**Window cleaning robot: product brief**

**Who needs it and why**
- People in flats who can't safely reach the outside of their windows.
- We make small appliances that several brands sell under their own names, so one body has to serve them all.

**What it is**
- A corded robot that holds itself on an upright pane, moves over it, sprays plain water and wipes.

**Volume**
- 50,000 a year.

**Size and mass**
- At most 330 mm long, 160 mm wide and 115 mm off the glass.
- At most 1.3 kg with the tank empty, so that one hand can place it.
- Cleans panes from 350 x 350 mm.

**Duty**
- Stays on upright glass that is dry, or damp from its own spray, while it moves.
- Carries 50 ml of water and can spray whichever way it is turned.
- When the mains fail, it stops, sounds an alarm and stays on the glass for at least 30 minutes.
- Cloths change by hand, without tools.

**Power and neighbours**
- Takes 80 W at 24 V from our outside adapter, which is rated at 5 A.
- The adapter's lead ends in a 5.5 x 2.1 mm barrel plug with an M10 x 0.75 locking collar.
- Obeys our infrared remote and has one button and status lights.

**Safety and environment**
- The safety rope's fixing holds 600 N when it catches a fall.
- The cord's inlet takes a tug of 50 N.
- Used outdoors at 5 to 40 °C, with drips and spilled filling water.
- IEC 60335-1, fed only at safety extra-low voltage.

**Where it is made**
- We have a toolroom, plastics and rubber moulding, presses, machining, board assembly and final assembly. Regular suppliers provide castings, extrusions, springs, motors, cells, textiles, foams and plating.

---

**What holds 1.3 kg on glass**

At the brief's limit, robot and water weigh 1.35 kg, or 13.2 N. I take a cloth friction of 0.5 to 0.7 on dry or damp glass. If only half of the grip stands still while the robot moves, that half needs 13.2 / 0.5 = 26 N of pressing force, so the whole robot needs about 53 N. Magnets would need a second unit on the far side of the pane, so I use suction.

**Two turning pads rather than tracks**

A tracked body of the full 330 x 160 mm has a diagonal of 367 mm and can't turn on the spot in a 350 mm pane. A shorter one can, but tracks, suction chamber and cloth then share the width, and the tracks run on wet glass.

Two round pads do everything: one stands as a pivot while the other wipes and the body swings, then they swap. Pads of 155 mm at a pitch of 170 mm would fit the envelope, but their 325 mm leave only 25 mm in the smallest pane. I choose 140 mm pads at 155 mm pitch. They span 295 mm and leave 55 mm.

**One fan between the pads**

Air enters through both cloths, passes the spoked discs and a port over each, and runs along a flat duct to one fan. Two fans would keep half of the grip when one pad leaks, but each would need the room over a disc, where its drive belongs. Between the two gear domes about 90 mm are free, and the fan's wall takes 80 mm.

The pressure acts out to a radius of about 54 mm on each pad, so 2,800 Pa gives 2 x π x 0.054² x 2,800 = 51 N. At a friction of 0.5 one pad then holds 12.8 N, so with its water the robot must stay under 1.3 kg, a little less than the brief allows. The 68 mm impeller runs at 22,000 rpm. Its blade tips move at 77 m/s, and 0.42 x 1.2 x 77² gives about 3,000 Pa. The 12 V motor gives 8.5 mN m, or 20 W at the shaft, against an estimated need of 18 W. The exhaust cools the motor on its way to the vents.

Impeller and lid are glass-filled nylon, welded together, round a turned aluminium hub that is pressed on the shaft. The inlet ring runs in a trough with 0.5 mm on each side, which limits leakage without contact.

**Turning a pad that is pressed down**

Each pad carries about 25.6 N. At a friction of 0.7 and a mean radius of 55 mm, wiping takes 1.0 N m. The rotary seal presses with 13 N at 44 mm; at a friction of 0.3 it adds 0.17 N m. I rate each drive at 1.5 N m, with a peak of 2 N m.

A spur train of about 70:1 takes two or three stages, and its motor would stand up into the room for tank and board. One worm stage lets the motor lie flat. A single-start brass worm drives a 70-tooth acetal wheel of module 0.8. At an efficiency of only 0.5, 43 mN m x 70 x 0.5 = 1.5 N m, at 3,900 / 70 = 56 rpm. The price is half of the motor's power.

At 2 N m the worm pushes endwise with 2 / 0.0282 = 71 N. A 684 ball bearing takes this both ways, between 1.8 mm shoulders in the base, which two gussets brace. The motor floats 0.4 mm each way, so it takes no thrust. Each disc shaft runs in two 688 bearings, 20.5 mm apart between centres. I don't rely on the worm to lock: the motor bridges short the motors at rest.

**Base, housing and cover**

The ABS base carries everything and holds the lower bearings. One ABS housing closes the duct, covers both drives and holds the upper bearings, so four pegs line up both shafts at once. A die-cut foam gasket seals the duct. The white ABS cover brings the height to 100 mm and has a grip hollow on each side.

At 50,000 a year all three are injection moulded, with drafted walls and ribs. The cover needs two slides for its vent slots, and the base one for the rope's niche. The fan's motor seat and shroud are PC-ABS, because they stand in the motor's warm air. Shafts and worms are turned, and motor plates stamped.

The rope eye is a bar about 10 x 4 mm over a 7 mm hole. With its outer edge rounded, 600 N bends it with 600 x 7 / 8 / 50 = 10.5 MPa, well under ABS's yield of about 40 MPa.

**Pads that come off by hand**

A square and an M3 screw fix the disc to its shaft. The cloth is stretched over a ring that snaps over six barbs on the disc, while six lugs carry the torque. The user pulls off the ring with its cloth, and the disc stays on.

**Water in any attitude**

On a window the tank's floor stands upright and turns with the body. A pump would need another motor and an inlet that stays under water. Instead a felt mat covers the floor, and a wick leads from it to a piezo mesh that takes 1.5 W and sprays 30 degrees toward the glass. The tank holds about 1,730 mm² x 28 mm = 48 ml, plus about 5 ml under its raised window.

**Supply, boards and leads**

Four 14500 cells hold 14.8 V x 1.1 Ah = 16.3 Wh. On mains loss they feed only the fan and the controls, buzzer included. At 22 W that is 44 minutes; I count on 40. The fan then gives 2,250 Pa, or 41 N.

The main board lies over the upper drive, a panel board sits under the cover with lamps, infrared receiver and switch, and a small board reads the duct's pressure. The receiver, the buzzer and the pressure sensor aren't in the model yet. Keyed plugs join the boards. No wire crosses a turning joint. The cover's two leads are long enough for it to stand beside the open base.

**Order of assembly and service**

Motors, plates, worms and their bearings are joined on the bench and laid in the base. The wheels, with shafts and bearings, are wound into mesh. Housing, fan and shroud follow. Tank, tube and nozzle are tested for leaks before they go in as one unit. Then come battery and boards, the cover with six screws from below, and last the seals, discs, pads and the tank's filler plug. For service the filler plug comes out, since its tab overlaps the cover, and the pads come off, which bares the same six screws; unplugging two leads then frees the cover.

**Check against the brief**

- Size: met, 295 x 142 x 100 mm.
- Mass: met. The pieces are estimated at 1,132 g in all. That is above my own specification of 1,050 g, so 82 g must still come off.
- Smallest pane: met in length; the walking pattern is to be tested.
- Grip while moving: to be tested. The weight alone needs a friction of 11.6 / 25.6 = 0.45 on the pivot pad, but with the body level that pad must resist turning as well. On very wet glass it can slip.
- Water: met, 50 ml; spraying in every attitude is to be tested.
- Mains loss: 40 minutes by calculation with new cells. 30 minutes take 11 Wh, two thirds of the pack; that aged cells give this at 5 °C is still to be shown. At rest on both pads a friction of 0.28 is enough. The alarm is open until a buzzer is drawn and tried.
- Cloth change: met, without tools; the force to pull the ring off is to be tested.
- Power: not yet shown. Walking is estimated at just 80 W, or 3.3 A; both drives at their rating take 98 W. The input must be measured, and the drives' current limit lowered if it is higher. With both drives at their limit the total is 4.95 A, almost all that the adapter gives.
- Plug, button and lights: met.
- Remote: open until a receiver is drawn and tried with it.
- One body for several brands: met, the cover carries no brand's mark.
- Rope: open. Square to the floor, the same pull bends the eye across its 13 mm niche with about 600 x 13 / 8 / 27 = 36 MPa, close to yield. The eye must be thickened, and a drop test must confirm it.
- Cord tug of 50 N: to be tested. A collar and three ribs back the socket.
- Temperature, drips and IEC 60335-1: to be tested. No mains enters, and the base has three drains.
- Volume: met by moulded, die-cut, stamped and turned pieces.

Two more weak spots remain. With the body level, its weight turns the pivot pad with 11.6 x 0.0775 = 0.9 N m, while that pad grips with only 0.7 N m at a friction of 0.5, and with less while it carries the weight. The wiping pad must therefore turn the way that helps to lift the body. Before release both loads must be worked out together; if the grip falls short, suction must rise. And 71 N is a heavy endwise load for so small a worm bearing, so its life needs a test.

design.py (build123d, millimetres) builds the pieces and their assembly, and ends with product, the parts list, where each made piece names the folder of its shop programs. Its other words: bodies: what moves as one, the first standing still; joins: how the copies of a body hold; joints: a tree, each at 0 in the pose drawn; stops: copies that meet at the end of a range; couples: gears, screws, belts and cables; cables: drawn only; order: each copy with the way it comes from, and how far; show: about six seconds of the product at work; stands: false if it is held, hung or bolted down; mounted: what a wall, door or bench holds; tube: a soft hose that may be pinched shut; in_place: wound, tied or threaded where it sits; yearly: how many are made in a year; spec: the ratings, loads, sizes and flows of such a product; drives: what moves each axis; tools: tool points with their payload. Part 1 of 2:

FILE: design.py
"""Twin-disc window cleaning robot with a spray nozzle.

Pieces are laid out with X across the body, Y along it toward the lamps and Z away from the glass.
UPRIGHT stands the whole robot on its tank end, as it hangs on a window.
"""

import functools
import math

from build123d import *


# Envelope and moulding
LENGTH, WIDTH, HEIGHT = 295, 142, 100
END_Y, END_R = 73, WIDTH / 2
WALL, THIN_WALL, RIB = 1.8, 1.6, 1.2
DRAFT, RIB_DRAFT, SKIRT_DRAFT, CROWN_DRAFT = 1, 0.6, 2, 3
PILOT_D, CLEAR_D, BOSS_D = 2.35, 3.2, 5.8  # for ST2.9 screws
SMALL_PILOT_D, SMALL_CLEAR_D, SMALL_BOSS_D = 1.8, 2.4, 4.6  # for ST2.2 screws

# Levels above the glass
BASE_Z, FLOOR_Z, SEAM_Z, LIP_H = 17, 18.8, 38, 2.4
DECK_Z, DECK_TOP, PAD_TOP, DOME_Z, POST_Z, CASE_POST_Z = 26, 27.8, 28.6, 42.2, 56, 68

# Cover
ARCH_R, SHOULDER_Z, SHOULDER_R, SHOULDER_SLOPE = 520, 65, 5, 18
LOBE_Y, LOBE_R, WAIST, BEVEL, CROWN_Z = 78.5, 60.5, 43.5, 4, 92
GRIP_L, GRIP_Z, GRIP_R, SCOOP_R, GRIP_RAMP, GRIP_BLEND = 110, 57.5, 3, 22, 22, 3
VENTS, VENT_PITCH, VENT_W, VENT_H, VENT_Z = 18, 4.6, 2.2, 23, 80.5
LAMP_Y, LAMP_PITCH, LAMP_D = 94, 12.3, 5
WINDOW_Y, WINDOW_L, WINDOW_W = 76, 46, 20
BUTTON_Y, BUTTON_D, BUTTON_TOP = 52, 15.4, 97.4  # flush with the cover
BUTTON_FLANGE_Z, BUTTON_PLAY = (1.8, 3), 0.4  # above the switch; the play keeps the cover from pressing it
SOCKET_AT, SOCKET_HEX, SOCKET_D, SOCKET_SEAT, SOCKET_H = (-9, -112), 13, 10, 85.8, 8.2
CLIP_X, CLIP_Y, CLIP_Z, CLIP_W = -33, (-50, 4 * VENT_PITCH), 90.5, 3.2  # two forks in the cover grip the supply leads
PLAY = 0.2
CASE_SCREWS = [(0, 131), (0, -131), (50, 98), (-50, 98), (50, -98), (-50, -98)]

# Base
BASE_R, BASE_WALL, BASE_EDGE_R = END_R - 0.3, 2.1, 4
DUCT_X, DUCT_END_R, GASKET_W, GASKET_T, GASKET_Z = 21, 32.4, 3.4, 3, DECK_Z - 2
PORT_R, PORT_W, PORT_ANGLE = 37.5, 6, 50
TAPPING_AT = (-52, 38)
ROPE_AT, ROPE_HOLE_D, ROPE_EYE_T, NICHE_W, NICHE_H = (-56.5, 8), 7, 4, 13, 13
NICHE_END = ROPE_AT[0] + ROPE_HOLE_D / 2 + 1
DRAINS, DRAIN_D = [(-10, -136), (10, -136), (63, -24)], 3
FORKS = [(-62.5, 13, 3.8, 41.4, 46), (56, 4, 7.6, 51, 54.5)]  # for the leads: x, y, and the slot's width, floor and top
# Each peg stands in a slot of the housing, at this angle: those by the shafts hold it across, those by the fan along
PEGS = [(k * x, k * y, angle) for k in (1, -1) for x, y, angle in ((-10, 113, 90), (44.5, -10.5, 0))]
PEG_D, PEG_PLAY, PEG_TOP, CASE_POST_BORE = 3, 0.05, DECK_Z + 8, 6.2
HOUSING_SCREWS = [(k * x, k * y) for k in (1, -1) for x, y in ((0, 114.5), (-30, 100), (46, 82), (-28, 50), (44.5, -3))]

# Pads
CLOTH_D, CLOTH_H, CLOTH_T, HEM_D = 140, 14.5, 2.5, 112
DISC_Y = (LENGTH - CLOTH_D) / 2
DISC_R, DISC_LOW, DISC_TOP, SPOKE_R, SPOKES, SPOKE_T = 48, 4.5, 14.4, 41, 12, 1.8
LUGS, LUG_W, LUG_Z, BARB, BARB_Z, SNAP_Z, FINGER_W = 6, 8, 11.9, 0.75, 13.3, 13.95, 8
RING_SEAL_ID, RING_SEAL_OD, RING_SEAL_T, RING_SEAL_SQUEEZE = 86, 130, 2, 0.65
RING_Z, RING_BORE_R, RIM_Z, RING_TOP = CLOTH_T + RING_SEAL_T, DISC_R + 0.25, 9, 15.6
RING_R, RING_EDGE_R, RING_FLOOR, RING_RIBS = 68.7, 2.5, 1.3, 24  # a little larger than the cloth's inside, which it stretches
SEAL_ID, SEAL_OD, SEAL_T, SEAL_FACE_T = 84.6, 91, 3, 0.5

# Worm drives, each in a frame on its disc's axis, with the worm along y at x = WORM_X and the motor at -y
DRIVE_ANGLE, WORM_Z = 18, 34
MODULE, TEETH, WHEEL_W, BACKLASH, PRESSURE_ANGLE = 0.8, 70, 8, 0.16, 20
WORM_PITCH_D, WORM_L, WORM_HUB_D, WORM_BORE, WORM_NECK_D, WORM_COLLAR_D, JOURNAL_D = 6.4, 13, 6.5, 2.25, 4.3, 5.4, 4.005
LEAD_ANGLE = math.degrees(math.asin(MODULE / WORM_PITCH_D))
WORM_LEAD = math.pi * MODULE / math.cos(math.radians(LEAD_ANGLE))
WHEEL_PITCH_R = TEETH * WORM_LEAD / (2 * math.pi)
WHEEL_R, WORM_R = WHEEL_PITCH_R + MODULE, WORM_PITCH_D / 2 + MODULE
WORM_X = WHEEL_PITCH_R + WORM_PITCH_D / 2
WORM_ROOT_R, WORM_ROOT_W = WORM_PITCH_D / 2 - 1.25 * MODULE, 0.7
TOOTH_W = WORM_ROOT_W + 2.5 * MODULE * math.tan(math.radians(PRESSURE_ANGLE)) - BACKLASH  # the wheel's, on its pitch circle
WORM_START, WORM_HUB_END, WORM_COLLAR_Y, WORM_SHOULDER, WORM_END = -21.8, -11, 11, 16.5, 22.3
WORM_BEARING_D, WORM_BEARING_BORE, WORM_BEARING_W = 9, 4, 4  # a 684 bearing
POCKET_WALL, BACK_RIB_X, WALL_GUSSET_Z, RIB_GUSSET_Z = 1.4, 4.6, 29.6, 33  # the wheel pocket's wall and a rib beside the worm brace that bearing's seat
GROOVE_D, GROOVE_W, GROOVE_Y = 3.2, 0.65, WORM_SHOULDER + WORM_BEARING_W + 0.05  # for a DIN 6799 clip
MOTOR_D, MOTOR_L, MOTOR_Y, MOTOR_BOSS_D, MOTOR_HOLES, MOTOR_SHAFT_D, MOTOR_SHAFT_L = 27.7, 47, -26, 10, 16, 2.3, 14
WORM_BORE_DEPTH = MOTOR_Y + MOTOR_SHAFT_L - WORM_START  # the shaft's end stops on the bore's floor
PLATE_T, PLATE_R, PLATE_HOLE_D, PLATE_FLOAT = 1.21, 14.6, 2.7, 0.4  # the motor floats endwise, so that only the 684 takes thrust
HUMP_R, HUMP_FRONT, HUMP_END = 15, MOTOR_Y + 5, -58
HUMP_WINDOW_W, HUMP_WINDOW_Y, TUNNEL_VENT_W, TUNNEL_VENT_Y = 24, (-55, -39), 9, (-17.5, -11)
BLAST_ANGLE, BLAST_W, BLAST_Z = DRIVE_ANGLE + 8, 10, 31  # a port in the fan's wall blows on each motor
DOME_R, TUNNEL_W = 30.6, 13.6
TUNNEL = (WORM_X - TUNNEL_W / 2, WORM_X + TUNNEL_W / 2, HUMP_FRONT - 1, WORM_END + 0.8)
BEARING_D, BEARING_BORE, BEARING_W, BEARING_Z, BEARING_SEAT_D = 16, 8, 5, (19, 39.5), 16.04  # the outer rings slide in
SHAFT_Z, SHAFT_D, SHAFT_COLLAR_D, SHAFT_FLATS, FLATS_L, SHAFT_TAP_L = 8.5, 8.005, 10, 6, 8.5, 8

# Fan
FAN_D, FAN_L, FAN_Z, FAN_BOSS_D, FAN_HOLES, FAN_SHAFT_D, FAN_SHAFT_LEAD = 35.8, 42, 41.8, 13, 25, 3.175, 0.6
IMPELLER_R, BLADES, BLADE_Z, BLADE_H = 34, 9, 30.2, 5
EYE_R, EYE_Z, EYE_GAP = 11, 25.8, 0.5  # the eye's ring runs in a trough of the housing, with this gap on both sides
HUB_Z, HUB_D, HUB_BORE, HUB_DRILL, HUB_DEPTH = (29, 37), 7, FAN_SHAFT_D - 0.03, 3, 6.5  # the bore is a press fit on the motor's 1/8 inch shaft
FAN_WALL_R, FAN_WALL_Z, FAN_DECK_R, FAN_SCREW_R, FAN_SCREW_ANGLE, EAR_T = 39.8, 40, 48.5, 44.5, 65, 1.5
SLEEVE_Z, COLLAR_R, COLLAR_Z, SHROUD_WALL = 56, 26, 72, 1.4

# Water
TANK_AT, TANK_WINDOW_L, TANK_WINDOW_W = (16, -89), 75, 20
PLUG_Y, PLUG_L, PLUG_W, PLUG_T, TAB_Y, TAB_D = -69, 35, 19, 2, -49.5, 9
TANK_L, TANK_W, TANK_WALL, TANK_Z, FILLER_L, FILLER_W, FILLER_DEPTH = 81, 26, 1.5, POST_Z + THIN_WALL, 28, 12, 4
TANK_SCREWS, TANK_PLAY, VENT_HOLE_D = [(-4, -57), (-4, -98), (35, -91)], 0.4, 0.6
TANK_SEAL_W, TANK_SEAL_T, TANK_SEAL_SQUEEZE = 2.5, 1.5, 0.5
NOZZLE_ANGLE, NOZZLE_TILT, NOZZLE_Z, NOZZLE_R = -60, 30, 34, 61.5  # it leans toward the glass
SNOUT_W, SNOUT_TOP, SNOUT_END, WING_L, WING_W = 14, 7.4, 69.7, 25, 12
ATOMISER_D, ATOMISER_RING_D, ATOMISER_RING_T, NOZZLE_DEPTH, CHAMBER_D = 13.8, 16, 3.4, 5.4, 8
NOZZLE_BACK = -NOZZLE_DEPTH - 1.4
TUBE_D, TUBE_BORE, TUBE_BEND, RISER_R, SPIGOT_D, SPIGOT_BARB_D, SPIGOT_BORE, SPIGOT_L = 7, 5, 12.5, 45, 5.5, 5.95, 3.7, 5
WICK_D, MAT_T, RIM_W = 2.5, 1.5, 1.1
WICK_OFFSET = (SPIGOT_BORE - WICK_D) / 2  # it lies along one side of the bores, and water runs beside it
OUTLET_AT = (RISER_R * math.cos(math.radians(NOZZLE_ANGLE)), RISER_R * math.sin(math.radians(NOZZLE_ANGLE)) - END_Y)

# Electrics
BOARD_T, PANEL_Z, SENSOR_Z, SWITCH_H, SWITCH_TRAVEL, LAMP_Z, LAMP_LEADS = 1.6, 79.4, 31, 7, 0.3, 84.4, 2.54
MAIN_X, MAIN_Y, MAIN_R = 42, 48, 52
MAIN_SCREWS = [(-37, 54), (37, 54), (-22, 115), (22, 115)]
PANEL_W, PANEL_Y = 37, (44, 108)
PANEL_SCREWS = [(-14, BUTTON_Y), (14, BUTTON_Y), (0, 103.5)]
SENSOR_W, SENSOR_Y, SENSOR_SCREW_PITCH = 15, (22.5, 70), 24
SENSOR_SCREWS = [(TAPPING_AT[0], TAPPING_AT[1] + k * SENSOR_SCREW_PITCH / 2) for k in (-1, 1)]
O_RING_BORE, O_RING_CORD = 8, 1.5
BATTERY_AT, BATTERY_W, BATTERY_L, BATTERY_PAD_T = (51.5, -59.5), 29, 52, 1
# JST wire-to-board series: pitch, length beyond the outer pins, width, header's height, mated height
JST = {"VH": (3.96, 1.95, 7.5, 9.4, 16.5), "XH": (2.5, 2.45, 5.8, 7, 9.8), "PH": (2, 1.95, 4.5, 6, 8)}
# Each connector: series, ways, board, the middle of its pins, and the angle of their row
CONNECTORS = {
    "supply": ("VH", 2, "main", (-36, 87), 90), "fan": ("VH", 2, "main", (-25, 54.5), 0),
    "lower drive": ("XH", 2, "main", (-37, 75), 90), "upper drive": ("XH", 2, "main", (37, 66), 90),
    "battery": ("XH", 3, "main", (37, 78), 90), "atomiser": ("PH", 2, "main", (37, 90), 90),
    "sensor": ("PH", 4, "main", (-37, 64), 90), "sensor end": ("PH", 4, "sensor", (-52, 64), 90),
    "panel": ("PH", 7, "main", (0, 118), 0), "panel end": ("PH", 7, "panel", (0, 66), 0)}

UPRIGHT = Location((0, 0, LENGTH / 2), (90, 0, 0))
DISCS = [Pos(0, -DISC_Y), Pos(0, DISC_Y)]
DRIVES = [DISCS[0] * Rot(0, 0, DRIVE_ANGLE + 180), DISCS[1] * Rot(0, 0, DRIVE_ANGLE)]
ON_WORM = Pos(WORM_X, 0, WORM_Z) * Rot(-90, 0, 0)  # z along the worm, y toward the glass
NOZZLE = Pos(0, -END_Y) * Rot(0, 0, NOZZLE_ANGLE)  # x out through the wall
AIM = Pos(NOZZLE_R, 0, NOZZLE_Z) * Rot(0, NOZZLE_TILT, 0) * Plane.YZ.location  # in the nozzle's frame: z along the spray, x along the wall
ON_NOZZLE = NOZZLE * AIM
FAN_EARS = [Rot(0, 0, FAN_SCREW_ANGLE + 90 * k) * Pos(FAN_SCREW_R, 0) for k in range(4)]
FLIP = Rot(180, 0, 0)
UP = (Align.CENTER, Align.CENTER, Align.MIN)


# Shapes that the mouldings share

def lean(height, angle=RIB_DRAFT):
    """How far a drafted face moves over a height."""
    return abs(height) * math.tan(math.radians(angle))


def rod(d, z0, z1):
    return Solid.make_cylinder(d / 2, z1 - z0, Plane.XY.offset(z0))


def post(d, root, tip, angle=RIB_DRAFT):
    """A boss or core pin: d across at its tip, wider at its root."""
    return Solid.make_cone(d / 2 + lean(tip - root, angle), d / 2, abs(tip - root), Plane((0, 0, root), z_dir=(0, 0, tip - root)))


def drafted(sketch, root, tip, angle=RIB_DRAFT):
    """The sketch at the root's level, narrowing toward the tip."""
    face = Pos(0, 0, root) * sketch.face()
    return Solid.extrude_taper(face if face.normal_at().Z * (tip - root) > 0 else -face, (0, 0, tip - root), angle)


def rib(x0, x1, y0, y1, root, tip, angle=RIB_DRAFT):
    """A rib or a blade of steel, with these sizes at its tip."""
    more = 2 * lean(tip - root, angle)
    return drafted(Pos((x0 + x1) / 2, (y0 + y1) / 2) * Face.make_rect(x1 - x0 + more, y1 - y0 + more), root, tip, angle)


def lead_in(x0, x1, y0, y1, top, depth):
    """The flared mouth of a slot with these sizes."""
    return FLIP * rib(x0, x1, -y1, -y0, -top, depth - top, 28)


def hoop(inner, outer, root, tip, angle=RIB_DRAFT):
    """A round wall with these radii at its tip, thicker at its root."""
    more = lean(tip - root, angle)
    return turned((inner - more, root), (outer + more, root), (outer, tip), (inner, tip))


def turned(*points):
    """The (radius, z) outline revolved about z."""
    return Solid.revolve(Face(Wire.make_polygon([(r, 0, z) for r, z in points])), 360, Axis.Z)


def slot(length, width, at=(0, 0), rotation=90):
    with BuildSketch() as plan:
        with Locations(at):
            SlotOverall(length, width, rotation=rotation)
    return plan.sketch


def hexagon(flats):
    with BuildSketch() as plan:
        RegularPolygon(flats / 2, 6, major_radius=False, rotation=30)
    return plan.sketch


def oval(section):
    """Half a cross-section, carried round the body's oval."""
    face = Pos(0, END_Y) * (Plane.XZ * section.face())
    with BuildPart() as body:
        extrude(face, amount=2 * END_Y, dir=(0, -1, 0))
        revolve(face, Axis((0, END_Y, 0), (0, 0, 1)), 180)
        add(body.part.rotate(Axis.Z, 180))
    return body.part


def top_z(y, inset=0):
    """Height of the arched top, or of a face that far under it."""
    return HEIGHT - ARCH_R + math.sqrt((ARCH_R - inset) ** 2 - y * y)


@functools.cache
def arch(inset=0):
    """All that lies under the arched top."""
    edge = top_z(LENGTH * 0.6, inset)
    with BuildPart() as body:
        with BuildSketch(Plane.YZ):
            with BuildLine():
                ThreePointArc((-LENGTH * 0.6, edge), (0, HEIGHT - inset), (LENGTH * 0.6, edge))
                Polyline((LENGTH * 0.6, edge), (LENGTH * 0.6, 0), (-LENGTH * 0.6, 0), (-LENGTH * 0.6, edge))
            make_face()
        extrude(amount=WIDTH, both=True)
    return body.part


def tank_seat():
    """The sloping flat face under the cover that the tank's seal is pressed on; z looks away from the glass."""
    low, high = (Vector(TANK_AT[0], y, top_z(y, WALL) - 0.6) for y in (TANK_AT[1] - TANK_L / 2, TANK_AT[1] + TANK_L / 2))
    return Plane((low + high) / 2, x_dir=(1, 0, 0), z_dir=Vector(1, 0, 0).cross(high - low))


def under(plane, depth=0):
    """All that lies more than depth behind a plane."""
    return Solid.extrude(Face.make_rect(LENGTH, LENGTH, plane.offset(-depth)), plane.z_dir * -HEIGHT)


def arched(plan, low, high):
    """The plan between two arches, as drawn at the cover's face; low and high are depths under that face."""
    with BuildPart() as body:
        extrude(plan, amount=HEIGHT + 10)
        add(arch(high), mode=Mode.INTERSECT)
        add(arch(low), mode=Mode.SUBTRACT)
    return body.part


# Cover and what it carries

def hourglass(grow):
    """Plan of the raised top: two lobes and the hollow arcs that join them."""
    hollow_r = (WAIST ** 2 + LOBE_Y ** 2 - LOBE_R ** 2) / (2 * (LOBE_R - WAIST))
    x, y, _ = Vector(0, LOBE_Y) + Vector(WAIST + hollow_r, -LOBE_Y).normalized() * (LOBE_R + grow)
    with BuildSketch() as plan:
        with BuildLine():
            for k in (1, -1):
                ThreePointArc((k * x, -k * y), (k * (WAIST + grow), 0), (k * x, k * y))
                ThreePointArc((k * x, k * y), (0, k * (LOBE_Y + LOBE_R + grow)), (-k * x, k * y))
        make_face()
    return plan.sketch


@functools.cache
def skin(inset=0):
    """The cover as one solid; with an inset, the room inside it."""
    low, foot = SEAM_Z - inset, GRIP_Z - 8
    edge_x, edge_z = END_R - inset - lean(SHOULDER_Z - low, SKIRT_DRAFT), SHOULDER_Z - 0.75 * inset
    ridge_z = edge_z + lean(edge_x - 38, SHOULDER_SLOPE)
    with BuildSketch() as skirt:
        Polygon((0, low), (END_R - inset, low), (edge_x, edge_z), (38, ridge_z), (0, ridge_z), align=None)
        fillet(skirt.vertices().sort_by_distance((edge_x, edge_z, 0))[0], SHOULDER_R - inset)
    with BuildPart() as grip:  # a scoop, with a ramp at each end
        floor, end = GRIP_Z - inset, GRIP_L / 2 - 3 + 0.7 * inset
        add(rib(20, WAIST + SCOOP_R - 2 + inset, -GRIP_L, GRIP_L, HEIGHT, floor, 6))
        fillet(grip.edges().group_by(Axis.Z)[0].sort_by(Axis.X)[-1], SCOOP_R + inset)
        add(rib(0, WIDTH, -end, end, HEIGHT + 1, floor - 1, GRIP_RAMP), mode=Mode.INTERSECT)
        fillet(grip.edges().filter_by(lambda e: abs(e.center().Y) > end - 1 and e.center().X > 20 and e.center().Z < HEIGHT - 1), GRIP_R + inset)
    with BuildPart() as crown:
        add(drafted(hourglass(lean(CROWN_Z - foot, CROWN_DRAFT) - inset), foot, HEIGHT + 5, CROWN_DRAFT))
        add(arch(inset), mode=Mode.INTERSECT)
        chamfer(crown.faces().sort_by(Axis.Z)[-1].edges(), BEVEL - 0.6 * inset)
    with BuildPart() as body:
        add(oval(skirt.sketch))
        add([grip.part, grip.part.rotate(Axis.Z, 180)], mode=Mode.SUBTRACT)
        fillet(body.edges(Select.NEW), GRIP_BLEND - inset)
        add(crown.part)
    return body.part


def vent_slots():
    """One row of exhaust slots, seen from the side: longest in the middle."""
    with BuildSketch(Plane.YZ) as row:
        for k in range(VENTS):
            y = (k - (VENTS - 1) / 2) * VENT_PITCH
            with Locations((y, VENT_Z)):
                Rectangle(VENT_W, VENT_H * (1 - 0.75 * (2 * y / (VENTS - 1) / VENT_PITCH) ** 2))
    return row.sketch


def lamp_places():
    return [(k * LAMP_PITCH, LAMP_Y) for k in (-1, 0, 1)]


@functools.cache
def cover_shell():
    """The cover without its vents."""
    panel_top, battery_top, ribs_z = PANEL_Z + BOARD_T, FLOOR_Z + BATTERY_PAD_T + BATTERY_W, SOCKET_SEAT - 8
    flange_top = panel_top + SWITCH_H + BUTTON_FLANGE_Z[1] + BUTTON_PLAY
    with BuildPart() as fittings:
        with Locations(*CASE_SCREWS):
            add(post(BOSS_D, HEIGHT, CASE_POST_Z))
        with Locations(*PANEL_SCREWS):
            add(post(SMALL_BOSS_D, HEIGHT, panel_top))
        with Locations(*lamp_places()):
            add(post(LAMP_D + 2.4, HEIGHT, LAMP_Z + 1.2))
        with Locations((0, BUTTON_Y)):
            add(post(BUTTON_D + 3.2, HEIGHT, flange_top))
        with Locations(SOCKET_AT):
            add(drafted(hexagon(SOCKET_HEX + 4), HEIGHT, SOCKET_SEAT - WALL, DRAFT))
            # A collar and three ribs take the cord's pull
            add([hoop(10.2, 11.1, HEIGHT, ribs_z), rib(-0.45, 0.45, 10.6, 27, HEIGHT, ribs_z + 1),
                 rib(-0.45, 0.45, -40, -10.6, HEIGHT, ribs_z + 1), rib(-45, -10.6, -0.45, 0.45, HEIGHT, ribs_z + 1)])
        # Ribs that keep the battery and the nozzle down
        with Locations((0, BATTERY_AT[1] - 11)), GridLocations(1, 10, 1, 3):
            add(rib(BATTERY_AT[0] + 5, WIDTH, -RIB / 2, RIB / 2, HEIGHT, battery_top + PLAY))
        with BuildPart():
            add(NOZZLE * rib(NOZZLE_R - 2, WIDTH, -RIB / 2, RIB / 2, HEIGHT, SEAM_Z + 4.5))
            add(ON_NOZZLE * under(Plane.ZX, -ATOMISER_RING_D / 2 - THIN_WALL - PLAY), mode=Mode.SUBTRACT)
        with BuildPart():  # a rim round the tank's window presses on its seal
            extrude(Pos(0, 0, PANEL_Z) * slot(TANK_WINDOW_L + 2 * (TANK_PLAY + RIB), TANK_WINDOW_W + 2 * (TANK_PLAY + RIB), TANK_AT), amount=HEIGHT)
            add(under(tank_seat()), mode=Mode.SUBTRACT)
        with Locations(*[(CLIP_X, y) for y in CLIP_Y]):
            add(rib(-CLIP_W / 2 - 2, CLIP_W / 2 + 2, -0.5, 0.5, HEIGHT, CLIP_Z - 4))
            add(rib(-CLIP_W / 2, CLIP_W / 2, -2, 2, CLIP_Z - 4, CLIP_Z + 1.2), mode=Mode.SUBTRACT)
        add(skin(WALL / 2), mode=Mode.INTERSECT)
    with BuildPart() as cover:
        add(skin())
        add(skin(WALL), mode=Mode.SUBTRACT)
        extrude(Pos(0, 0, SEAM_Z) * slot(2 * (END_Y + END_R - 1.2), WIDTH - 2.4), amount=LIP_H + PLAY, mode=Mode.SUBTRACT)
        add(fittings.part)
        with BuildSketch(Plane.XY.offset(PANEL_Z)):
            add(slot(WINDOW_L + 2 * PLAY, WINDOW_W + 2 * PLAY, (0, WINDOW_Y), 0))
            add(slot(TANK_WINDOW_L + 2 * TANK_PLAY, TANK_WINDOW_W + 2 * TANK_PLAY, TANK_AT))
            with Locations(SOCKET_AT):
                Circle(SOCKET_D / 2 + 0.1)
        extrude(amount=HEIGHT, mode=Mode.SUBTRACT)
        with Locations(SOCKET_AT):
            add(drafted(hexagon(SOCKET_HEX + PLAY + 2 * lean(HEIGHT - SOCKET_SEAT)), HEIGHT, SOCKET_SEAT), mode=Mode.SUBTRACT)
        with Locations(*lamp_places()):
            add(post(LAMP_D + 0.3, LAMP_Z, top_z(LAMP_Y) + 1), mode=Mode.SUBTRACT)
        with Locations((0, BUTTON_Y)):
            add(post(BUTTON_D + 2 * PLAY, flange_top, HEIGHT), mode=Mode.SUBTRACT)
        for places, d, tip in ((CASE_SCREWS, PILOT_D, CASE_POST_Z), (PANEL_SCREWS, SMALL_PILOT_D, panel_top)):
            for x, y in places:
                depth = top_z(y, WALL) + 0.1 - tip
                with Locations((x, y)):
                    add(post(d - 2 * lean(depth), tip, tip + depth), mode=Mode.SUBTRACT)
    return cover.part


def make_cover():
    with BuildPart() as cover:
        add(cover_shell())
        with BuildPart(mode=Mode.SUBTRACT):  # both rows of slots
            extrude(vent_slots(), amount=WAIST + 12, both=True)
    return cover.part


def make_window():
    """Infrared window, stuck under the cover by its flange."""
    with BuildPart() as window:
        add(arched(slot(WINDOW_L, WINDOW_W, (0, WINDOW_Y), 0), WALL + 0.5, 0))
        add(arched(slot(WINDOW_L + 4, WINDOW_W + 4, (0, WINDOW_Y), 0), WALL + RIB, WALL))
        add(arched(slot(WINDOW_L - 3, WINDOW_W - 3, (0, WINDOW_Y), 0), 2 * WALL, THIN_WALL), mode=Mode.SUBTRACT)
    return window.part


def make_button():
    """Its origin is the end of the stem, on the switch."""
    top, r, (low, high) = BUTTON_TOP - (PANEL_Z + BOARD_T + SWITCH_H), BUTTON_D / 2, BUTTON_FLANGE_Z
    with BuildPart() as button:
        with BuildSketch(Plane.XZ) as half:
            Polygon((0, 0), (1.3, 0), (1.4, top - 1.8), (r - 1.5, top - 1.8), (r - 1.3, low), (r + 1.3, low), (r + 1.3, high), (r + 0.05, high),
                    (r - 0.05, top), (r - 1.6, top), (r - 2, top - 0.3), (r - 3.4, top - 0.3), (r - 3.8, top), (r - 4.4, top), (0, top - 0.4), align=None)
            fillet(half.vertices().sort_by_distance((r, top, 0))[0], 0.6)
        revolve(axis=Axis.Z)
    return button.part


# Base and housing

def duct_plan(grow):
    """The duct between the two gear pockets, with its branch to the pressure tapping; 0 is the middle of its wall."""
    with BuildSketch() as plan:
        Rectangle(2 * (DUCT_X + grow), 2 * (DISC_Y - 15))
        with Locations(*DISCS):
            Circle(DUCT_END_R - grow, mode=Mode.SUBTRACT)
        with Locations((TAPPING_AT[0] / 2, TAPPING_AT[1])):
            SlotCenterToCenter(-TAPPING_AT[0], 2 * (5 + grow))
        fillet(plan.vertices().filter_by(lambda v: abs(v.Y) > DISC_Y - DUCT_END_R + 3), 2.5 + grow)
    return plan.sketch


def gasket_plan(width=GASKET_W):
    with BuildSketch() as plan:
        add(duct_plan(width / 2))
        add(duct_plan(-width / 2), mode=Mode.SUBTRACT)
    return plan.sketch


def along_worm(d, y0, y1):
    return ON_WORM * rod(d, y0, y1)


def tray(inset, top):
    with BuildSketch() as section:
        r, low = BASE_R - inset, BASE_Z + min(inset, FLOOR_Z - BASE_Z)
        Polygon((0, low), (r - lean(SEAM_Z - low, SKIRT_DRAFT), low), (r + lean(top - SEAM_Z, SKIRT_DRAFT), top), (0, top), align=None)
        fillet(section.vertices().sort_by_distance((r, low, 0))[0], BASE_EDGE_R - inset)
    return oval(section.sketch)


def rope_niche(mouth=-END_R):
    """The hollow behind the rope's eye. It opens only to the outside, at the left wall."""
    with BuildSketch() as section:
        RectangleRounded(NICHE_W, NICHE_H, 1.5)
    end = Plane((NICHE_END, ROPE_AT[1], BASE_Z + ROPE_EYE_T + NICHE_H / 2), x_dir=(0, 1, 0), z_dir=(-1, 0, 0))
    return end * Solid.extrude_taper(section.face(), (0, 0, NICHE_END - mouth), -RIB_DRAFT)


def wing_seat():
    """A vee for the nozzle's wings, open away from the glass, in the nozzle's frame."""
    heel, toe, tip = ((AIM * Pos(0, y, z)).position for y, z in ((-WING_W / 2 - 0.1, -0.1), (-WING_W / 2 - 0.1, THIN_WALL + 0.1), (WING_W / 2, THIN_WALL + 0.1)))
    with BuildPart() as vee:
        with BuildSketch(Plane.XZ):
            Polygon((heel.X, heel.Z), (toe.X, toe.Z), (tip.X, tip.Z), (heel.X - lean(tip.Z - heel.Z, 3), tip.Z), align=None)
        extrude(amount=WING_L, both=True)
        add(rib(0, END_R, -WING_L / 2 - 0.1, WING_L / 2 + 0.1, POST_Z, toe.Z - 1), mode=Mode.INTERSECT)
    return vee.part


def case_post_bores():
    """The screwdriver's way up each case post."""
    return [Pos(x, y) * post(CASE_POST_BORE, BASE_Z, CASE_POST_Z - WALL) for x, y in CASE_SCREWS]


def worm_seat(root):
    """A slot for the worm's bearing, with a lead-in, and a shoulder for each direction of thrust."""
    r, near, far, top = WORM_BEARING_D / 2 + 0.02, WORM_SHOULDER - 0.05, WORM_SHOULDER + WORM_BEARING_W + 0.05, WORM_Z + 2.5
    with BuildPart() as seat:
        add(rib(WORM_X - r - 1.3, WORM_X + r + 1.3, near - WALL, far + WALL, root, top))
        for radius, y0, y1 in ((r, near, far), (r - 0.6, near - 2 * WALL, far + 2 * WALL)):
            add([along_worm(2 * radius, y0, y1), rib(WORM_X - radius, WORM_X + radius, y0, y1, top, WORM_Z)], mode=Mode.SUBTRACT)
        add(lead_in(WORM_X - r, WORM_X + r, near, far, top, 1), mode=Mode.SUBTRACT)
        with Locations((WORM_X, 0)), GridLocations(r + 0.6, 1, 2, 1):
            add(rib(-1.7, 1.7, near + PLAY, far - PLAY, WORM_Z, FLOOR_Z), mode=Mode.SUBTRACT)
    return seat.part


def seat_gusset(wall, toe, top):
    """A wall cut to a slope, which rises from the mesh to the worm bearing's seat and braces it against the thrust."""
    end = WORM_SHOULDER - WALL / 2
    with BuildPart() as gusset:
        with BuildSketch(Plane.YZ):
            Polygon((0, BASE_Z), (end, BASE_Z), (end, top), (0, toe), align=None)
        extrude(amount=END_R)
        add(wall, mode=Mode.INTERSECT)
    return gusset.part


def make_base():
    root, low_z, cradle_z = FLOOR_Z - 0.5, FLOOR_Z + 2.5, DECK_Z - PLAY
    with BuildPart() as pocket:
        add(hoop(DUCT_END_R - POCKET_WALL / 2, DUCT_END_R + POCKET_WALL / 2, root, DECK_Z))
        add(post(BEARING_D + 4.4, root, BEARING_Z[0] + BEARING_W + 0.5))
        with PolarLocations(0, 6):
            add(rib(BEARING_D / 2 + 1, DUCT_END_R, -RIB / 2, RIB / 2, root, low_z))
        add(worm_seat(root))
        # The rib that backs that seat, the slot for the motor plate, and two cradles
        add(rib(WORM_X + BACK_RIB_X, WORM_X + BACK_RIB_X + RIB, MOTOR_Y + PLATE_T + 1, WORM_END + 8, root, cradle_z))
        add(rib(WORM_X - 12.5, WORM_X + 12.5, MOTOR_Y - 2, MOTOR_Y + PLATE_T + 2, root, cradle_z))
        add(rib(WORM_X - 12.5, WORM_X + 12.5, HUMP_END, HUMP_END + THIN_WALL, root, cradle_z))
        plate_slot = (WORM_X - HUMP_R, WORM_X + HUMP_R, MOTOR_Y - PLATE_FLOAT, MOTOR_Y + PLATE_T + PLATE_FLOAT)
        add([rib(*plate_slot, WORM_Z, FLOOR_Z), lead_in(*plate_slot, DECK_Z, 1.4)], mode=Mode.SUBTRACT)
        add(along_worm(MOTOR_D, HUMP_END - 5, MOTOR_Y), mode=Mode.SUBTRACT)
        # The pocket's wall and the backing rib run up the seat as gussets
        half, less = POCKET_WALL / 2 - lean(WALL_GUSSET_Z - DECK_Z), lean(RIB_GUSSET_Z - cradle_z)
        add(seat_gusset(hoop(DUCT_END_R - half, DUCT_END_R + half, root, WALL_GUSSET_Z), DECK_Z, WALL_GUSSET_Z))
        add(seat_gusset(rib(WORM_X + BACK_RIB_X + less, WORM_X + BACK_RIB_X + RIB - less, 0, WORM_SHOULDER, root, RIB_GUSSET_Z), cradle_z, RIB_GUSSET_Z))
    with BuildPart() as inside:
        add(drafted(duct_plan(0.8), root, DECK_Z))
        add(drafted(duct_plan(-0.7), DECK_Z, root), mode=Mode.SUBTRACT)
        with Locations(*DRIVES):
            add(pocket.part)
        extrude(Pos(0, 0, GASKET_Z) * gasket_plan(GASKET_W + 0.6), amount=GASKET_T, mode=Mode.SUBTRACT)
        with Locations(*HOUSING_SCREWS):
            add(post(BOSS_D, root, DECK_Z))
        with Locations(*[(x, y) for x, y, _ in PEGS]):  # pointed, and long enough to guide the housing before it meets the bearings
            add([post(PEG_D + 0.6, root, DECK_Z),
                 turned((0, DECK_Z), (PEG_D / 2, DECK_Z), (PEG_D / 2 - lean(PEG_TOP - 1.5 - DECK_Z), PEG_TOP - 1.5), (PEG_D / 4, PEG_TOP), (0, PEG_TOP))])
        with Locations(*CASE_SCREWS):
            add(post(CASE_POST_BORE + 2 * RIB, root, CASE_POST_Z))
        with Locations(BATTERY_AT), GridLocations(1, BATTERY_L + 2.2, 1, 2):
            add(rib(-9, 9, -RIB / 2, RIB / 2, root, WORM_Z - 2))
        for x, y, width, floor, top in FORKS:
            with Locations((x, y)):
                add(rib(-width / 2 - 2, width / 2 + 2, -RIB / 2, RIB / 2, root, top))
                add(rib(-width / 2, width / 2, -2, 2, top, floor, DRAFT), mode=Mode.SUBTRACT)
    with BuildPart() as on_wall:
        add(rib(-WIDTH, NICHE_END + WALL, ROPE_AT[1] - NICHE_W / 2 - WALL, ROPE_AT[1] + NICHE_W / 2 + WALL, root, BASE_Z + ROPE_EYE_T + NICHE_H + WALL))
        for x, y, width, _, _ in FORKS:  # each fork is braced to the wall
            with Locations(Pos(x, y) * Rot(0, 0, 0 if x > 0 else 180)):
                add(rib(width / 2 + 1, END_R, -0.5, 0.5, root, SEAM_Z - 2))
        with Locations(NOZZLE), GridLocations(1, WING_L, 1, 2):
            add(rib(NOZZLE_R - WING_W / 2 + 1, END_R, -1.4, 1.4, root, NOZZLE_Z + 2))
        add(tray(1, SEAM_Z), mode=Mode.INTERSECT)
    with BuildPart() as base:
        add(tray(0, SEAM_Z))
        extrude(Pos(0, 0, SEAM_Z) * slot(2 * (END_Y + BASE_R - 1.15), 2 * (BASE_R - 1.15)), amount=LIP_H)
        add(tray(BASE_WALL, SEAM_Z + 5), mode=Mode.SUBTRACT)
        add([inside.part, on_wall.part])
        with Locations(*DISCS):
            add(hoop(SEAL_ID / 2 - 1.4, SEAL_ID / 2 - PLAY, BASE_Z + 0.5, DISC_TOP + 1))
            seat, mouth = BEARING_Z[0], BEARING_Z[0] + BEARING_W + 0.5  # for a 688 bearing
            add(turned((0, BASE_Z), (6.6, BASE_Z), (6.6, seat), (BEARING_SEAT_D / 2, seat), (BEARING_SEAT_D / 2, mouth - 0.5), (BEARING_D / 2 + 0.5, mouth), (0, mouth)), mode=Mode.SUBTRACT)
        with BuildSketch(Plane.XY.offset(BASE_Z)):
            for k in (1, -1):
                SlotArc(Edge.make_circle(PORT_R, Plane((0, k * DISC_Y, 0)), -90 * k - PORT_ANGLE / 2, -90 * k + PORT_ANGLE / 2), PORT_W)
        extrude(amount=FLOOR_Z - BASE_Z, mode=Mode.SUBTRACT)
        add(rope_niche(), mode=Mode.SUBTRACT)
        with Locations(ROPE_AT):
            add([post(ROPE_HOLE_D, BASE_Z, BASE_Z + ROPE_EYE_T, 2), post(ROPE_HOLE_D, BASE_Z, BASE_Z + 0.9, 45)], mode=Mode.SUBTRACT)
        with Locations(*DRAINS):
            add(rod(DRAIN_D, BASE_Z, FLOOR_Z), mode=Mode.SUBTRACT)
        # Notch for the nozzle's snout, and seats for its wings
        add(NOZZLE * wing_seat(), mode=Mode.SUBTRACT)
        extrude(ON_NOZZLE * snout_plan(0.15, SNOUT_W), amount=2 * (END_R - NOZZLE_R), mode=Mode.SUBTRACT)
        add(case_post_bores(), mode=Mode.SUBTRACT)
        with Locations(*CASE_SCREWS):
            add(rod(CLEAR_D, CASE_POST_Z - WALL, CASE_POST_Z), mode=Mode.SUBTRACT)
        with Locations(*HOUSING_SCREWS):
            add(post(PILOT_D - 0.1, DECK_Z, FLOOR_Z - 0.3), mode=Mode.SUBTRACT)
    return base.part


def hump(r, y0, y1, low):
    """A drafted arch over the motor, from y0 to y1 at its crest."""
    x, z = r * math.cos(math.radians(DRAFT)), WORM_Z + r * math.sin(math.radians(DRAFT))
    foot = x + lean(z - low, DRAFT)
    with BuildPart() as body:
        with BuildSketch(Plane.XZ.offset(-y1 - 1)):
            with BuildLine():
                ThreePointArc((WORM_X - x, z), (WORM_X, WORM_Z + r), (WORM_X + x, z))
                Polyline((WORM_X + x, z), (WORM_X + foot, low), (WORM_X - foot, low), (WORM_X - x, z))
            make_face()
        extrude(amount=y1 - y0 + 2)
        add(rib(0, WIDTH, y0, y1, low - 1, WORM_Z + r + 1), mode=Mode.INTERSECT)
    return body.part


@functools.cache
def drive_room():
    """The housing's hollow over one wheel, worm and motor."""
    ceiling, seat = DOME_Z - THIN_WALL, BEARING_Z[1] + BEARING_W
    with BuildPart() as room:
        add(post(2 * DOME_R, DECK_Z, ceiling, DRAFT))
        add(rib(*TUNNEL, DECK_Z, ceiling, DRAFT))
        add(rib(WORM_X - 11, WORM_X, HUMP_FRONT - 1, HUMP_FRONT + 5, DECK_Z, ceiling, DRAFT))
        add(hump(HUMP_R, MOTOR_Y - PLATE_FLOAT, HUMP_FRONT, DECK_Z))
        add(hump(HUMP_R, HUMP_END, MOTOR_Y - 2.4, DECK_Z))
        add(hump(MOTOR_D / 2, MOTOR_Y - MOTOR_L - 5, MOTOR_Y + 1, DECK_Z))
        # The rib that keeps the worm's bearing down, and the upper bearing's boss
        with Locations((WORM_X, WORM_SHOULDER + WORM_BEARING_W / 2)):
            add(rib(-3, 3, -RIB / 2, RIB / 2, DOME_Z, WORM_Z + WORM_BEARING_D / 2), mode=Mode.SUBTRACT)
        mouth = BEARING_Z[1]
        add(rod(BEARING_D + 4, mouth, DOME_Z), mode=Mode.SUBTRACT)
        add(turned((0, mouth), (BEARING_D / 2 + 0.5, mouth), (BEARING_SEAT_D / 2, mouth + 0.5), (BEARING_SEAT_D / 2, seat), (6.6, seat), (6.6, seat + 1), (0, seat + 1)))  # for a 688 bearing
    return room.part


def post_cores():
    """The board's and the tank's posts are hollow under their pilot holes."""
    return [Pos(x, y) * post(CLEAR_D - PLAY, DECK_Z, POST_Z - 10) for x, y in MAIN_SCREWS + TANK_SCREWS]


def make_housing():
    """Fan housing and gear cover: one lid over duct, wheels, worms and drive motors."""
    x0, x1, y0, y1 = TUNNEL
    with BuildPart() as case:
        add(post(2 * (DOME_R + THIN_WALL), DECK_Z, DOME_Z, DRAFT))
        fillet(case.edges().sort_by(Axis.Z)[-1], 1.5)
        add(rib(x0 - THIN_WALL, x1 + THIN_WALL, y0, y1 + THIN_WALL, DECK_Z, DOME_Z + 0.3, DRAFT))
        add(hump(HUMP_R + THIN_WALL, HUMP_END - THIN_WALL, HUMP_FRONT + THIN_WALL, DECK_Z))
        add(post(BEARING_D + 4, DOME_Z - 1, BEARING_Z[1] + BEARING_W + 1 + THIN_WALL, DRAFT))
        with BuildSketch(Plane.XY.offset(DOME_Z)):
            for turn in (-DRIVE_ANGLE, 90 - DRIVE_ANGLE):
                with Locations(Rot(0, 0, turn)), GridLocations(14, 1, 3, 1):
                    Rectangle(RIB, 2 * DOME_R)
            Circle(DOME_R - 1, mode=Mode.INTERSECT)
        extrude(amount=1.5)
    with BuildPart() as windows:  # they bare the motor's can and the worm's hub to the moving air
        for width, ends, low in ((HUMP_WINDOW_W, HUMP_WINDOW_Y, WORM_Z + 6), (TUNNEL_VENT_W, TUNNEL_VENT_Y, DOME_Z - 2)):
            add(rib(WORM_X - width / 2, WORM_X + width / 2, *ends, POST_Z, low, 3))
    with BuildPart() as port:
        add(rib(-1.7, 1.7, -BLAST_W / 2, BLAST_W / 2, FAN_WALL_Z, BLAST_Z, DRAFT))
        fillet(port.edges().group_by(Axis.Z)[0].sort_by(SortBy.LENGTH)[:2], 3)
    with BuildPart() as housing:
        with BuildSketch(Plane.XY.offset(DECK_Z)):
            Circle(FAN_DECK_R)
            add(duct_plan(2.5))
            with Locations(*DISCS):
                Circle(DOME_R + 4)
            for x, y, *_ in HOUSING_SCREWS + MAIN_SCREWS + TANK_SCREWS + PEGS:
                inward = Vector(-x, math.copysign(DISC_Y, y) * (abs(y) > 60) - y).normalized()
                SlotCenterPoint(Vector(x, y) + inward * 5, (x, y), 9)
            add(slot(SENSOR_SCREW_PITCH + 16, 16, TAPPING_AT))
            with Locations((-DUCT_X - 12, TAPPING_AT[1] - 2)):
                Rectangle(36, 32)
            with Locations(*[drive * Pos(WORM_X - HUMP_R, HUMP_FRONT) for drive in DRIVES]):
                Rectangle(16, HUMP_FRONT - HUMP_END, align=(Align.CENTER, Align.MAX))
        extrude(amount=DECK_TOP - DECK_Z)
        with Locations(*DRIVES):
            add(case.part)
        add(hoop(FAN_WALL_R - THIN_WALL, FAN_WALL_R, DECK_TOP, FAN_WALL_Z))
        with Locations(*FAN_EARS):
            add([post(BOSS_D, DECK_TOP, FAN_WALL_Z), rib(FAN_WALL_R - FAN_SCREW_R - 0.5, -1.5, -RIB / 2, RIB / 2, DECK_TOP, FAN_WALL_Z - 1)])
        with Locations(*HOUSING_SCREWS):
            add(rod(7, DECK_TOP, PAD_TOP))
        with Locations(*MAIN_SCREWS, *TANK_SCREWS):
            add(post(BOSS_D, DECK_TOP, POST_Z))
        for x, y in (*MAIN_SCREWS, TANK_SCREWS[-1]):  # gussets from the outer posts to the gear cover
            with Locations(Pos(x, y) * Rot(0, 0, math.degrees(math.atan2(math.copysign(DISC_Y, y) - y, -x)))):
                add(rib(2, math.hypot(x, abs(y) - DISC_Y) - DOME_R - 0.5, -RIB / 2, RIB / 2, DECK_Z + 1, DOME_Z - 2))
        with Locations(*SENSOR_SCREWS):
            add(post(SMALL_BOSS_D, DECK_TOP, SENSOR_Z))
        with Locations(TAPPING_AT):
            add(post(O_RING_BORE + 2 * O_RING_CORD + 3, DECK_TOP, SENSOR_Z))
        with Locations(*DRIVES):
            add([drive_room(), windows.part], mode=Mode.SUBTRACT)
        with PolarLocations(FAN_WALL_R - THIN_WALL / 2, 2, BLAST_ANGLE):
            add(port.part, mode=Mode.SUBTRACT)
        # The fan's inlet, and round it the trough that the impeller's eye runs in
        inner, outer, floor = EYE_R - EYE_GAP, EYE_R + RIB + EYE_GAP, EYE_Z - 0.8
        add([post(2 * (outer + RIB), DECK_Z, floor - RIB), post(2 * inner, DECK_TOP, DECK_TOP + 0.8)])
        add([hoop(inner + 0.03, outer, DECK_TOP, floor), post(2 * (inner - RIB), DECK_TOP + 0.8, floor - RIB)], mode=Mode.SUBTRACT)
        with Locations(TAPPING_AT):
            add([rod(O_RING_BORE + 2 * O_RING_CORD + PLAY, SENSOR_Z - 0.8 * O_RING_CORD, SENSOR_Z), post(7, SENSOR_Z, DECK_Z)], mode=Mode.SUBTRACT)
        with Locations(*HOUSING_SCREWS):
            add(post(CLEAR_D, PAD_TOP, DECK_Z), mode=Mode.SUBTRACT)
        for x, y, angle in PEGS:
            extrude(Pos(0, 0, DECK_Z) * slot(PEG_D + 1, PEG_D + PEG_PLAY, (x, y), angle), amount=DECK_TOP - DECK_Z, mode=Mode.SUBTRACT)
        with Locations(*FAN_EARS):
            add(post(PILOT_D - 0.2, FAN_WALL_Z, DECK_TOP), mode=Mode.SUBTRACT)
        with Locations(*SENSOR_SCREWS):
            add(post(SMALL_PILOT_D - 0.1, SENSOR_Z, DECK_Z), mode=Mode.SUBTRACT)
        with Locations(*MAIN_SCREWS, *TANK_SCREWS):
            add(post(PILOT_D - 0.2, POST_Z, POST_Z - 10), mode=Mode.SUBTRACT)
        add(post_cores(), mode=Mode.SUBTRACT)
    return housing.part


def make_gasket():
    """Stuck under the housing; the duct's wall squeezes it by a third."""
    with BuildPart() as gasket:
        extrude(gasket_plan(), amount=GASKET_T)
    return gasket.part


# Worm drive

def tooth_outline(z):
    """The wheel's involute teeth at a height from its middle; there a gap lies on +x."""
    across = math.atan(math.tan(math.radians(PRESSURE_ANGLE)) / math.cos(math.radians(LEAD_ANGLE)))
    base_r, root_r = WHEEL_PITCH_R * math.cos(across), WHEEL_PITCH_R - 1.25 * MODULE
    involute = lambda a: math.tan(a) - a
    half = lambda r: TOOTH_W / (2 * WHEEL_PITCH_R) + involute(across) - involute(math.acos(base_r / r))
    spot = lambda r, a: Vector(r * math.cos(a), r * math.sin(a), z)
    edges, step = [], 2 * math.pi / TEETH
    for k in range(TEETH):
        middle = (k + 0.5) * step + z * math.tan(math.radians(LEAD_ANGLE)) / WHEEL_PITCH_R
        rise, fall = ([spot(r, middle + side * half(r)) for r in (root_r, WHEEL_PITCH_R, WHEEL_R)] for side in (-1, 1))
        edges += [Edge.make_three_point_arc(*rise), Edge.make_line(rise[-1], fall[-1]), Edge.make_three_point_arc(*fall[::-1]),
                  Edge.make_line(fall[0], spot(root_r, middle + step - half(root_r)))]
    return Wire(edges)


def wheel_body(rim):
    """Hub, web and ribs inside a rim; z = 0 is the wheel's middle."""
    inner, hub = WHEEL_R - 3.6, SHAFT_COLLAR_D / 2 + 2.4
    with BuildPart() as wheel:
        add(rim)
        for side in (1, -1):
            add(hoop(hub, inner, side * WHEEL_W, side * 1.1, 2), mode=Mode.SUBTRACT)
            add(post(2 * hub - 1, 0, side * (WHEEL_W / 2 + 0.8), 2))
            with PolarLocations(0, 6):
                add(rib(hub - 1, inner + 1, -RIB / 2, RIB / 2, 0, side * (WHEEL_W / 2 - 0.6), DRAFT))
        add(rod(SHAFT_COLLAR_D, -WHEEL_W, WHEEL_W), mode=Mode.SUBTRACT)
    return wheel.part


def make_wheel():
    with BuildPart() as wheel:
        add(wheel_body(Solid.make_loft([tooth_outline(-WHEEL_W / 2), tooth_outline(WHEEL_W / 2)], ruled=True)))
    return wheel.part


def make_shaft():
    """Its origin is the square end that carries the disc. The collar is knurled under the wheel."""
    collar = (BEARING_Z[0] + BEARING_W - SHAFT_Z, BEARING_Z[1] - SHAFT_Z)
    with BuildPart() as shaft:
        Cylinder(SHAFT_D / 2, collar[1] + BEARING_W, align=UP)
        chamfer(shaft.edges().filter_by(GeomType.CIRCLE), 0.4)
        add(rod(SHAFT_COLLAR_D, *collar))
        with PolarLocations((SHAFT_FLATS + SHAFT_D) / 2, 4):
            Box(SHAFT_D, 2 * SHAFT_D, FLATS_L, align=UP, mode=Mode.SUBTRACT)
        add([rod(3, 0, SHAFT_TAP_L), turned((0, 0), (1.25, 0), (1.25, SHAFT_TAP_L + 2), (0, SHAFT_TAP_L + 2.75))], mode=Mode.SUBTRACT)  # M3
    return shaft.part

def make_worm():
    """Single start, right hand. z = 0 is the mesh, where a crest faces -x."""
    flank = lean(WORM_R + 0.3 - WORM_ROOT_R, PRESSURE_ANGLE)
    gap = Wire.make_polygon([(r, 0, side * (WORM_ROOT_W / 2 + more)) for r, side, more in
                             ((WORM_ROOT_R, -1, 0), (WORM_R + 0.3, -1, flank), (WORM_R + 0.3, 1, flank), (WORM_ROOT_R, 1, 0))])
    one_turn = Solid.sweep(Face(gap), Edge.make_helix(WORM_LEAD, WORM_LEAD, WORM_ROOT_R), is_frenet=True)
    with BuildPart() as worm:
        with Locations(Rot(0, 0, 45)):
            Cylinder(WORM_R, WORM_L)
        for k in range(-4, 4):
            add(Pos(0, 0, k * WORM_LEAD) * one_turn, mode=Mode.SUBTRACT, clean=False)
        hub, neck, collar, r, groove = WORM_HUB_D / 2, WORM_NECK_D / 2, WORM_COLLAR_D / 2, JOURNAL_D / 2, GROOVE_D / 2
        add(turned((0, WORM_START), (hub, WORM_START), (hub, WORM_HUB_END), (neck, WORM_HUB_END), (neck, WORM_COLLAR_Y),
                   (collar, WORM_COLLAR_Y), (collar, WORM_SHOULDER), (r, WORM_SHOULDER),
                   (r, GROOVE_Y), (groove, GROOVE_Y), (groove, GROOVE_Y + GROOVE_W), (r, GROOVE_Y + GROOVE_W),
                   (r, WORM_END - 0.3), (r - 0.3, WORM_END), (0, WORM_END)), clean=False)
        r, floor = WORM_BORE / 2, WORM_START + WORM_BORE_DEPTH
        add(turned((0, WORM_START), (r + 0.3, WORM_START), (r, WORM_START + 0.3), (r, floor), (0, floor)), mode=Mode.SUBTRACT, clean=False)
    return worm.part


def plate_plan():
    """Round over the motor, square where it stands on the base's floor."""
    with BuildSketch() as plan:
        Rectangle(2 * PLATE_R, WORM_Z - FLOOR_Z, align=(Align.CENTER, Align.MIN))
        fillet(plan.vertices().group_by(Axis.Y)[-1], 1.5)
        Circle(PLATE_R)
    return plan.sketch


def make_motor_plate():
    with BuildPart() as plate:
        extrude(plate_plan(), amount=PLATE_T)
        Hole(MOTOR_BOSS_D / 2 + 0.05)
        with GridLocations(MOTOR_HOLES, 1, 2, 1):
            Hole(PLATE_HOLE_D / 2)
    return plate.part


# Pads

def make_disc():
    # Spoked suction disc; its flat band runs on the rotary seal and its rim stands in the ring's seal
    band, hub_floor, hub_top, foot = DISC_TOP - THIN_WALL, SHAFT_Z - THIN_WALL, BASE_Z - 0.5, RING_Z - RING_SEAL_SQUEEZE
    with BuildPart() as disc:
        add(turned((SPOKE_R - 1.4, DISC_TOP), (DISC_R - 0.03, DISC_TOP), (DISC_R, BARB_Z), (DISC_R - 0.15, foot), (DISC_R - 1.4, foot), (DISC_R - 1.6, band),
                   (SPOKE_R + 0.1, band), (SPOKE_R, DISC_LOW + 3), (SPOKE_R - 1.3, DISC_LOW + 3)))
        add([hoop(25.5, 26.6, DISC_TOP, DISC_LOW + 3, DRAFT), hoop(13.4, 14.6, DISC_TOP, DISC_LOW, DRAFT), rod(28, band, DISC_TOP)])
        add([post(12, DISC_TOP, hub_floor, DRAFT), rod(12, DISC_TOP, hub_top)])
        with PolarLocations(0, SPOKES):
            add(rib(14, SPOKE_R - 0.6, -SPOKE_T / 2, SPOKE_T / 2, DISC_TOP, DISC_LOW))
        with PolarLocations(0, SPOKES // 2, 180 / SPOKES):
            add(rib(5, 14, -RIB / 2, RIB / 2, DISC_TOP, hub_floor + 1))
        with Locations((0, 0, LUG_Z)), PolarLocations(DISC_R + 1, LUGS):
            Box(4, LUG_W, DISC_TOP - LUG_Z, align=UP)
        # Each barb has a long lead-in, and a 45 degree back that lets the ring go again
        barb = Face(Wire.make_polygon([(DISC_R - 0.2, 0, BARB_Z + BARB + 0.2), (DISC_R + BARB, 0, BARB_Z), (DISC_R - 0.2, 0, BARB_Z - 2.8)]))
        with PolarLocations(0, LUGS, 180 / LUGS - 4):
            add(Solid.revolve(barb, 8, Axis.Z))
        with BuildPart(mode=Mode.SUBTRACT):  # socket for the shaft's square; its flats have no draft, and bear over their whole length
            add(post(SHAFT_D + 0.01, BASE_Z, SHAFT_Z))
            with Locations((0, 0, SHAFT_Z)):
                Box(SHAFT_FLATS, SHAFT_FLATS, FLATS_L, align=UP, mode=Mode.INTERSECT)
        add(Solid.make_cone(SHAFT_FLATS / 2, SHAFT_D / 2 + 0.4, 0.7, Plane.XY.offset(hub_top - 0.7)), mode=Mode.SUBTRACT)
        add(rod(3.4, hub_floor, SHAFT_Z), mode=Mode.SUBTRACT)
    return disc.part


def ring_bore():
    """The ring's inside, from its underside up to the bead that the barbs catch."""
    return [(RING_BORE_R + 0.85, RING_Z), (RING_BORE_R + 0.7, SNAP_Z - 0.7), (RING_BORE_R, SNAP_Z)]


def make_ring():
    # Carries the cloth; its inner wall has six spring fingers, and notches for the disc's lugs between them
    bore, floor = RING_BORE_R, RING_Z + RING_FLOOR
    with BuildPart() as ring:
        with BuildSketch(Plane.XZ) as section:
            Polygon((RING_R - 0.1, RING_Z), (RING_R, RIM_Z), (RING_R - 1.3, RIM_Z), (RING_R - 1.5, floor), (bore + 2.05, floor),
                    (bore + 1.85, RING_TOP), (bore + 0.9, RING_TOP), (bore + 0.02, SNAP_Z + 0.25), *ring_bore()[::-1], align=None)
            fillet(section.vertices().sort_by_distance((RING_R, RING_Z, 0))[0], RING_EDGE_R)
        revolve(axis=Axis.Z)
        with PolarLocations(0, RING_RIBS, 180 / RING_RIBS):
            add(rib(bore + 4, RING_R - 3.6, -0.5, 0.5, floor - 0.3, CLOTH_H - CLOTH_T))
            add(rib(bore + 1.4, RING_R - 1.1, -0.4, 0.4, floor - 0.3, RIM_Z - 1))
        with PolarLocations(0, LUGS):
            add(rib(DISC_R - 2, DISC_R + 4, -LUG_W / 2 - PLAY, LUG_W / 2 + PLAY, BASE_Z, LUG_Z, 2), mode=Mode.SUBTRACT)
        with PolarLocations(DISC_R, LUGS, 180 / LUGS), GridLocations(1, FINGER_W + RIB, 1, 2):
            add(rib(-2, 3, -RIB / 2, RIB / 2, BASE_Z, floor), mode=Mode.SUBTRACT)
    return ring.part


def cloth_room(top):
    """What the cloth is drawn over: the ring's outside, and the neck that the hem closes on."""
    r, low, high = CLOTH_D / 2 - CLOTH_T, CLOTH_T, CLOTH_H - CLOTH_T
    with BuildPart() as room:
        with BuildSketch(Plane.XZ) as half:
            Polygon((0, low), (r, low), (r, high), (HEM_D / 2, high), (HEM_D / 2, top), (0, top), align=None)
            fillet(half.vertices().group_by(Axis.X)[-1], RING_EDGE_R)
            fillet(half.vertices().sort_by_distance((HEM_D / 2, high, 0))[0], CLOTH_T + 0.5)
        revolve(axis=Axis.Z)
    return room.part


def make_cloth():
    """Microfibre pad; its hem is drawn in over the ring."""
    with BuildPart() as cloth:
        Cylinder(CLOTH_D / 2, CLOTH_H, align=UP)
        fillet(cloth.edges().filter_by(GeomType.CIRCLE), RING_EDGE_R + CLOTH_T)
        add(cloth_room(2 * CLOTH_H), mode=Mode.SUBTRACT)
    return cloth.part


def flat_ring(bore, outside, thickness):
    with BuildPart() as ring:
        Cylinder(outside / 2, thickness, align=UP)
        Hole(bore / 2)
    return ring.part


def make_seal():
    return flat_ring(SEAL_ID, SEAL_OD, SEAL_T)


def make_ring_seal():
    # Backs the cloth and shuts the gap between ring and disc
    return flat_ring(RING_SEAL_ID, RING_SEAL_OD, RING_SEAL_T)


def make_seal_face():
    return flat_ring(SEAL_ID, SEAL_OD, SEAL_FACE_T)


# Fan

def blade(thickness):
    """Plan of one backward-curved blade."""
    path = [Vector(r, 0).rotate(Axis.Z, -angle) for r, angle in ((EYE_R + 2, 0), (EYE_R + 11, 42), (IMPELLER_R - 1.2, 72))]
    with BuildSketch() as plan:
        SlotArc(Edge.make_three_point_arc(*path), thickness)
    return plan.sketch


def make_impeller():
    back = BLADE_Z + BLADE_H
    with BuildPart() as impeller:
        add(rod(2 * IMPELLER_R, back, back + 1.4))
        add([post(HUB_D + 2.8, back, HUB_Z[0], 3), rod(HUB_D + 3.4, back, HUB_Z[1])])
        with PolarLocations(0, BLADES):
            add(drafted(blade(RIB), back, BLADE_Z - 0.5, DRAFT))
        add(rod(HUB_D, *HUB_Z), mode=Mode.SUBTRACT)
    return impeller.part


def make_hub():
    """The impeller's knurled hub; z = 0 is its closed end, at the inlet. The shaft's end stops on the bore's floor."""
    length = HUB_Z[1] - HUB_Z[0]
    with BuildPart() as hub:
        Cylinder(HUB_D / 2, length, align=UP)
        add([rod(HUB_DRILL, length - HUB_DEPTH, length), rod(HUB_BORE, length - HUB_DEPTH + 0.5, length)], mode=Mode.SUBTRACT)
        chamfer(hub.faces().sort_by(Axis.Z)[-1].inner_wires().edges(), 0.3)
    return hub.part


def make_impeller_lid():
    """Front shroud with the inlet eye; the blades stand in its grooves for welding."""
    low = BLADE_Z - THIN_WALL
    with BuildPart() as lid:
        add(turned((EYE_R, EYE_Z), (EYE_R + RIB - 0.03, EYE_Z), (EYE_R + RIB + 0.03, low), (IMPELLER_R, low), (IMPELLER_R, BLADE_Z), (EYE_R + 0.8, BLADE_Z), (EYE_R + 0.05, BLADE_Z - 0.8)))
        with BuildSketch(Plane.XY.offset(BLADE_Z)):
            with PolarLocations(0, BLADES):
                add(blade(RIB))
        extrude(amount=-0.5, mode=Mode.SUBTRACT)
    return lid.part
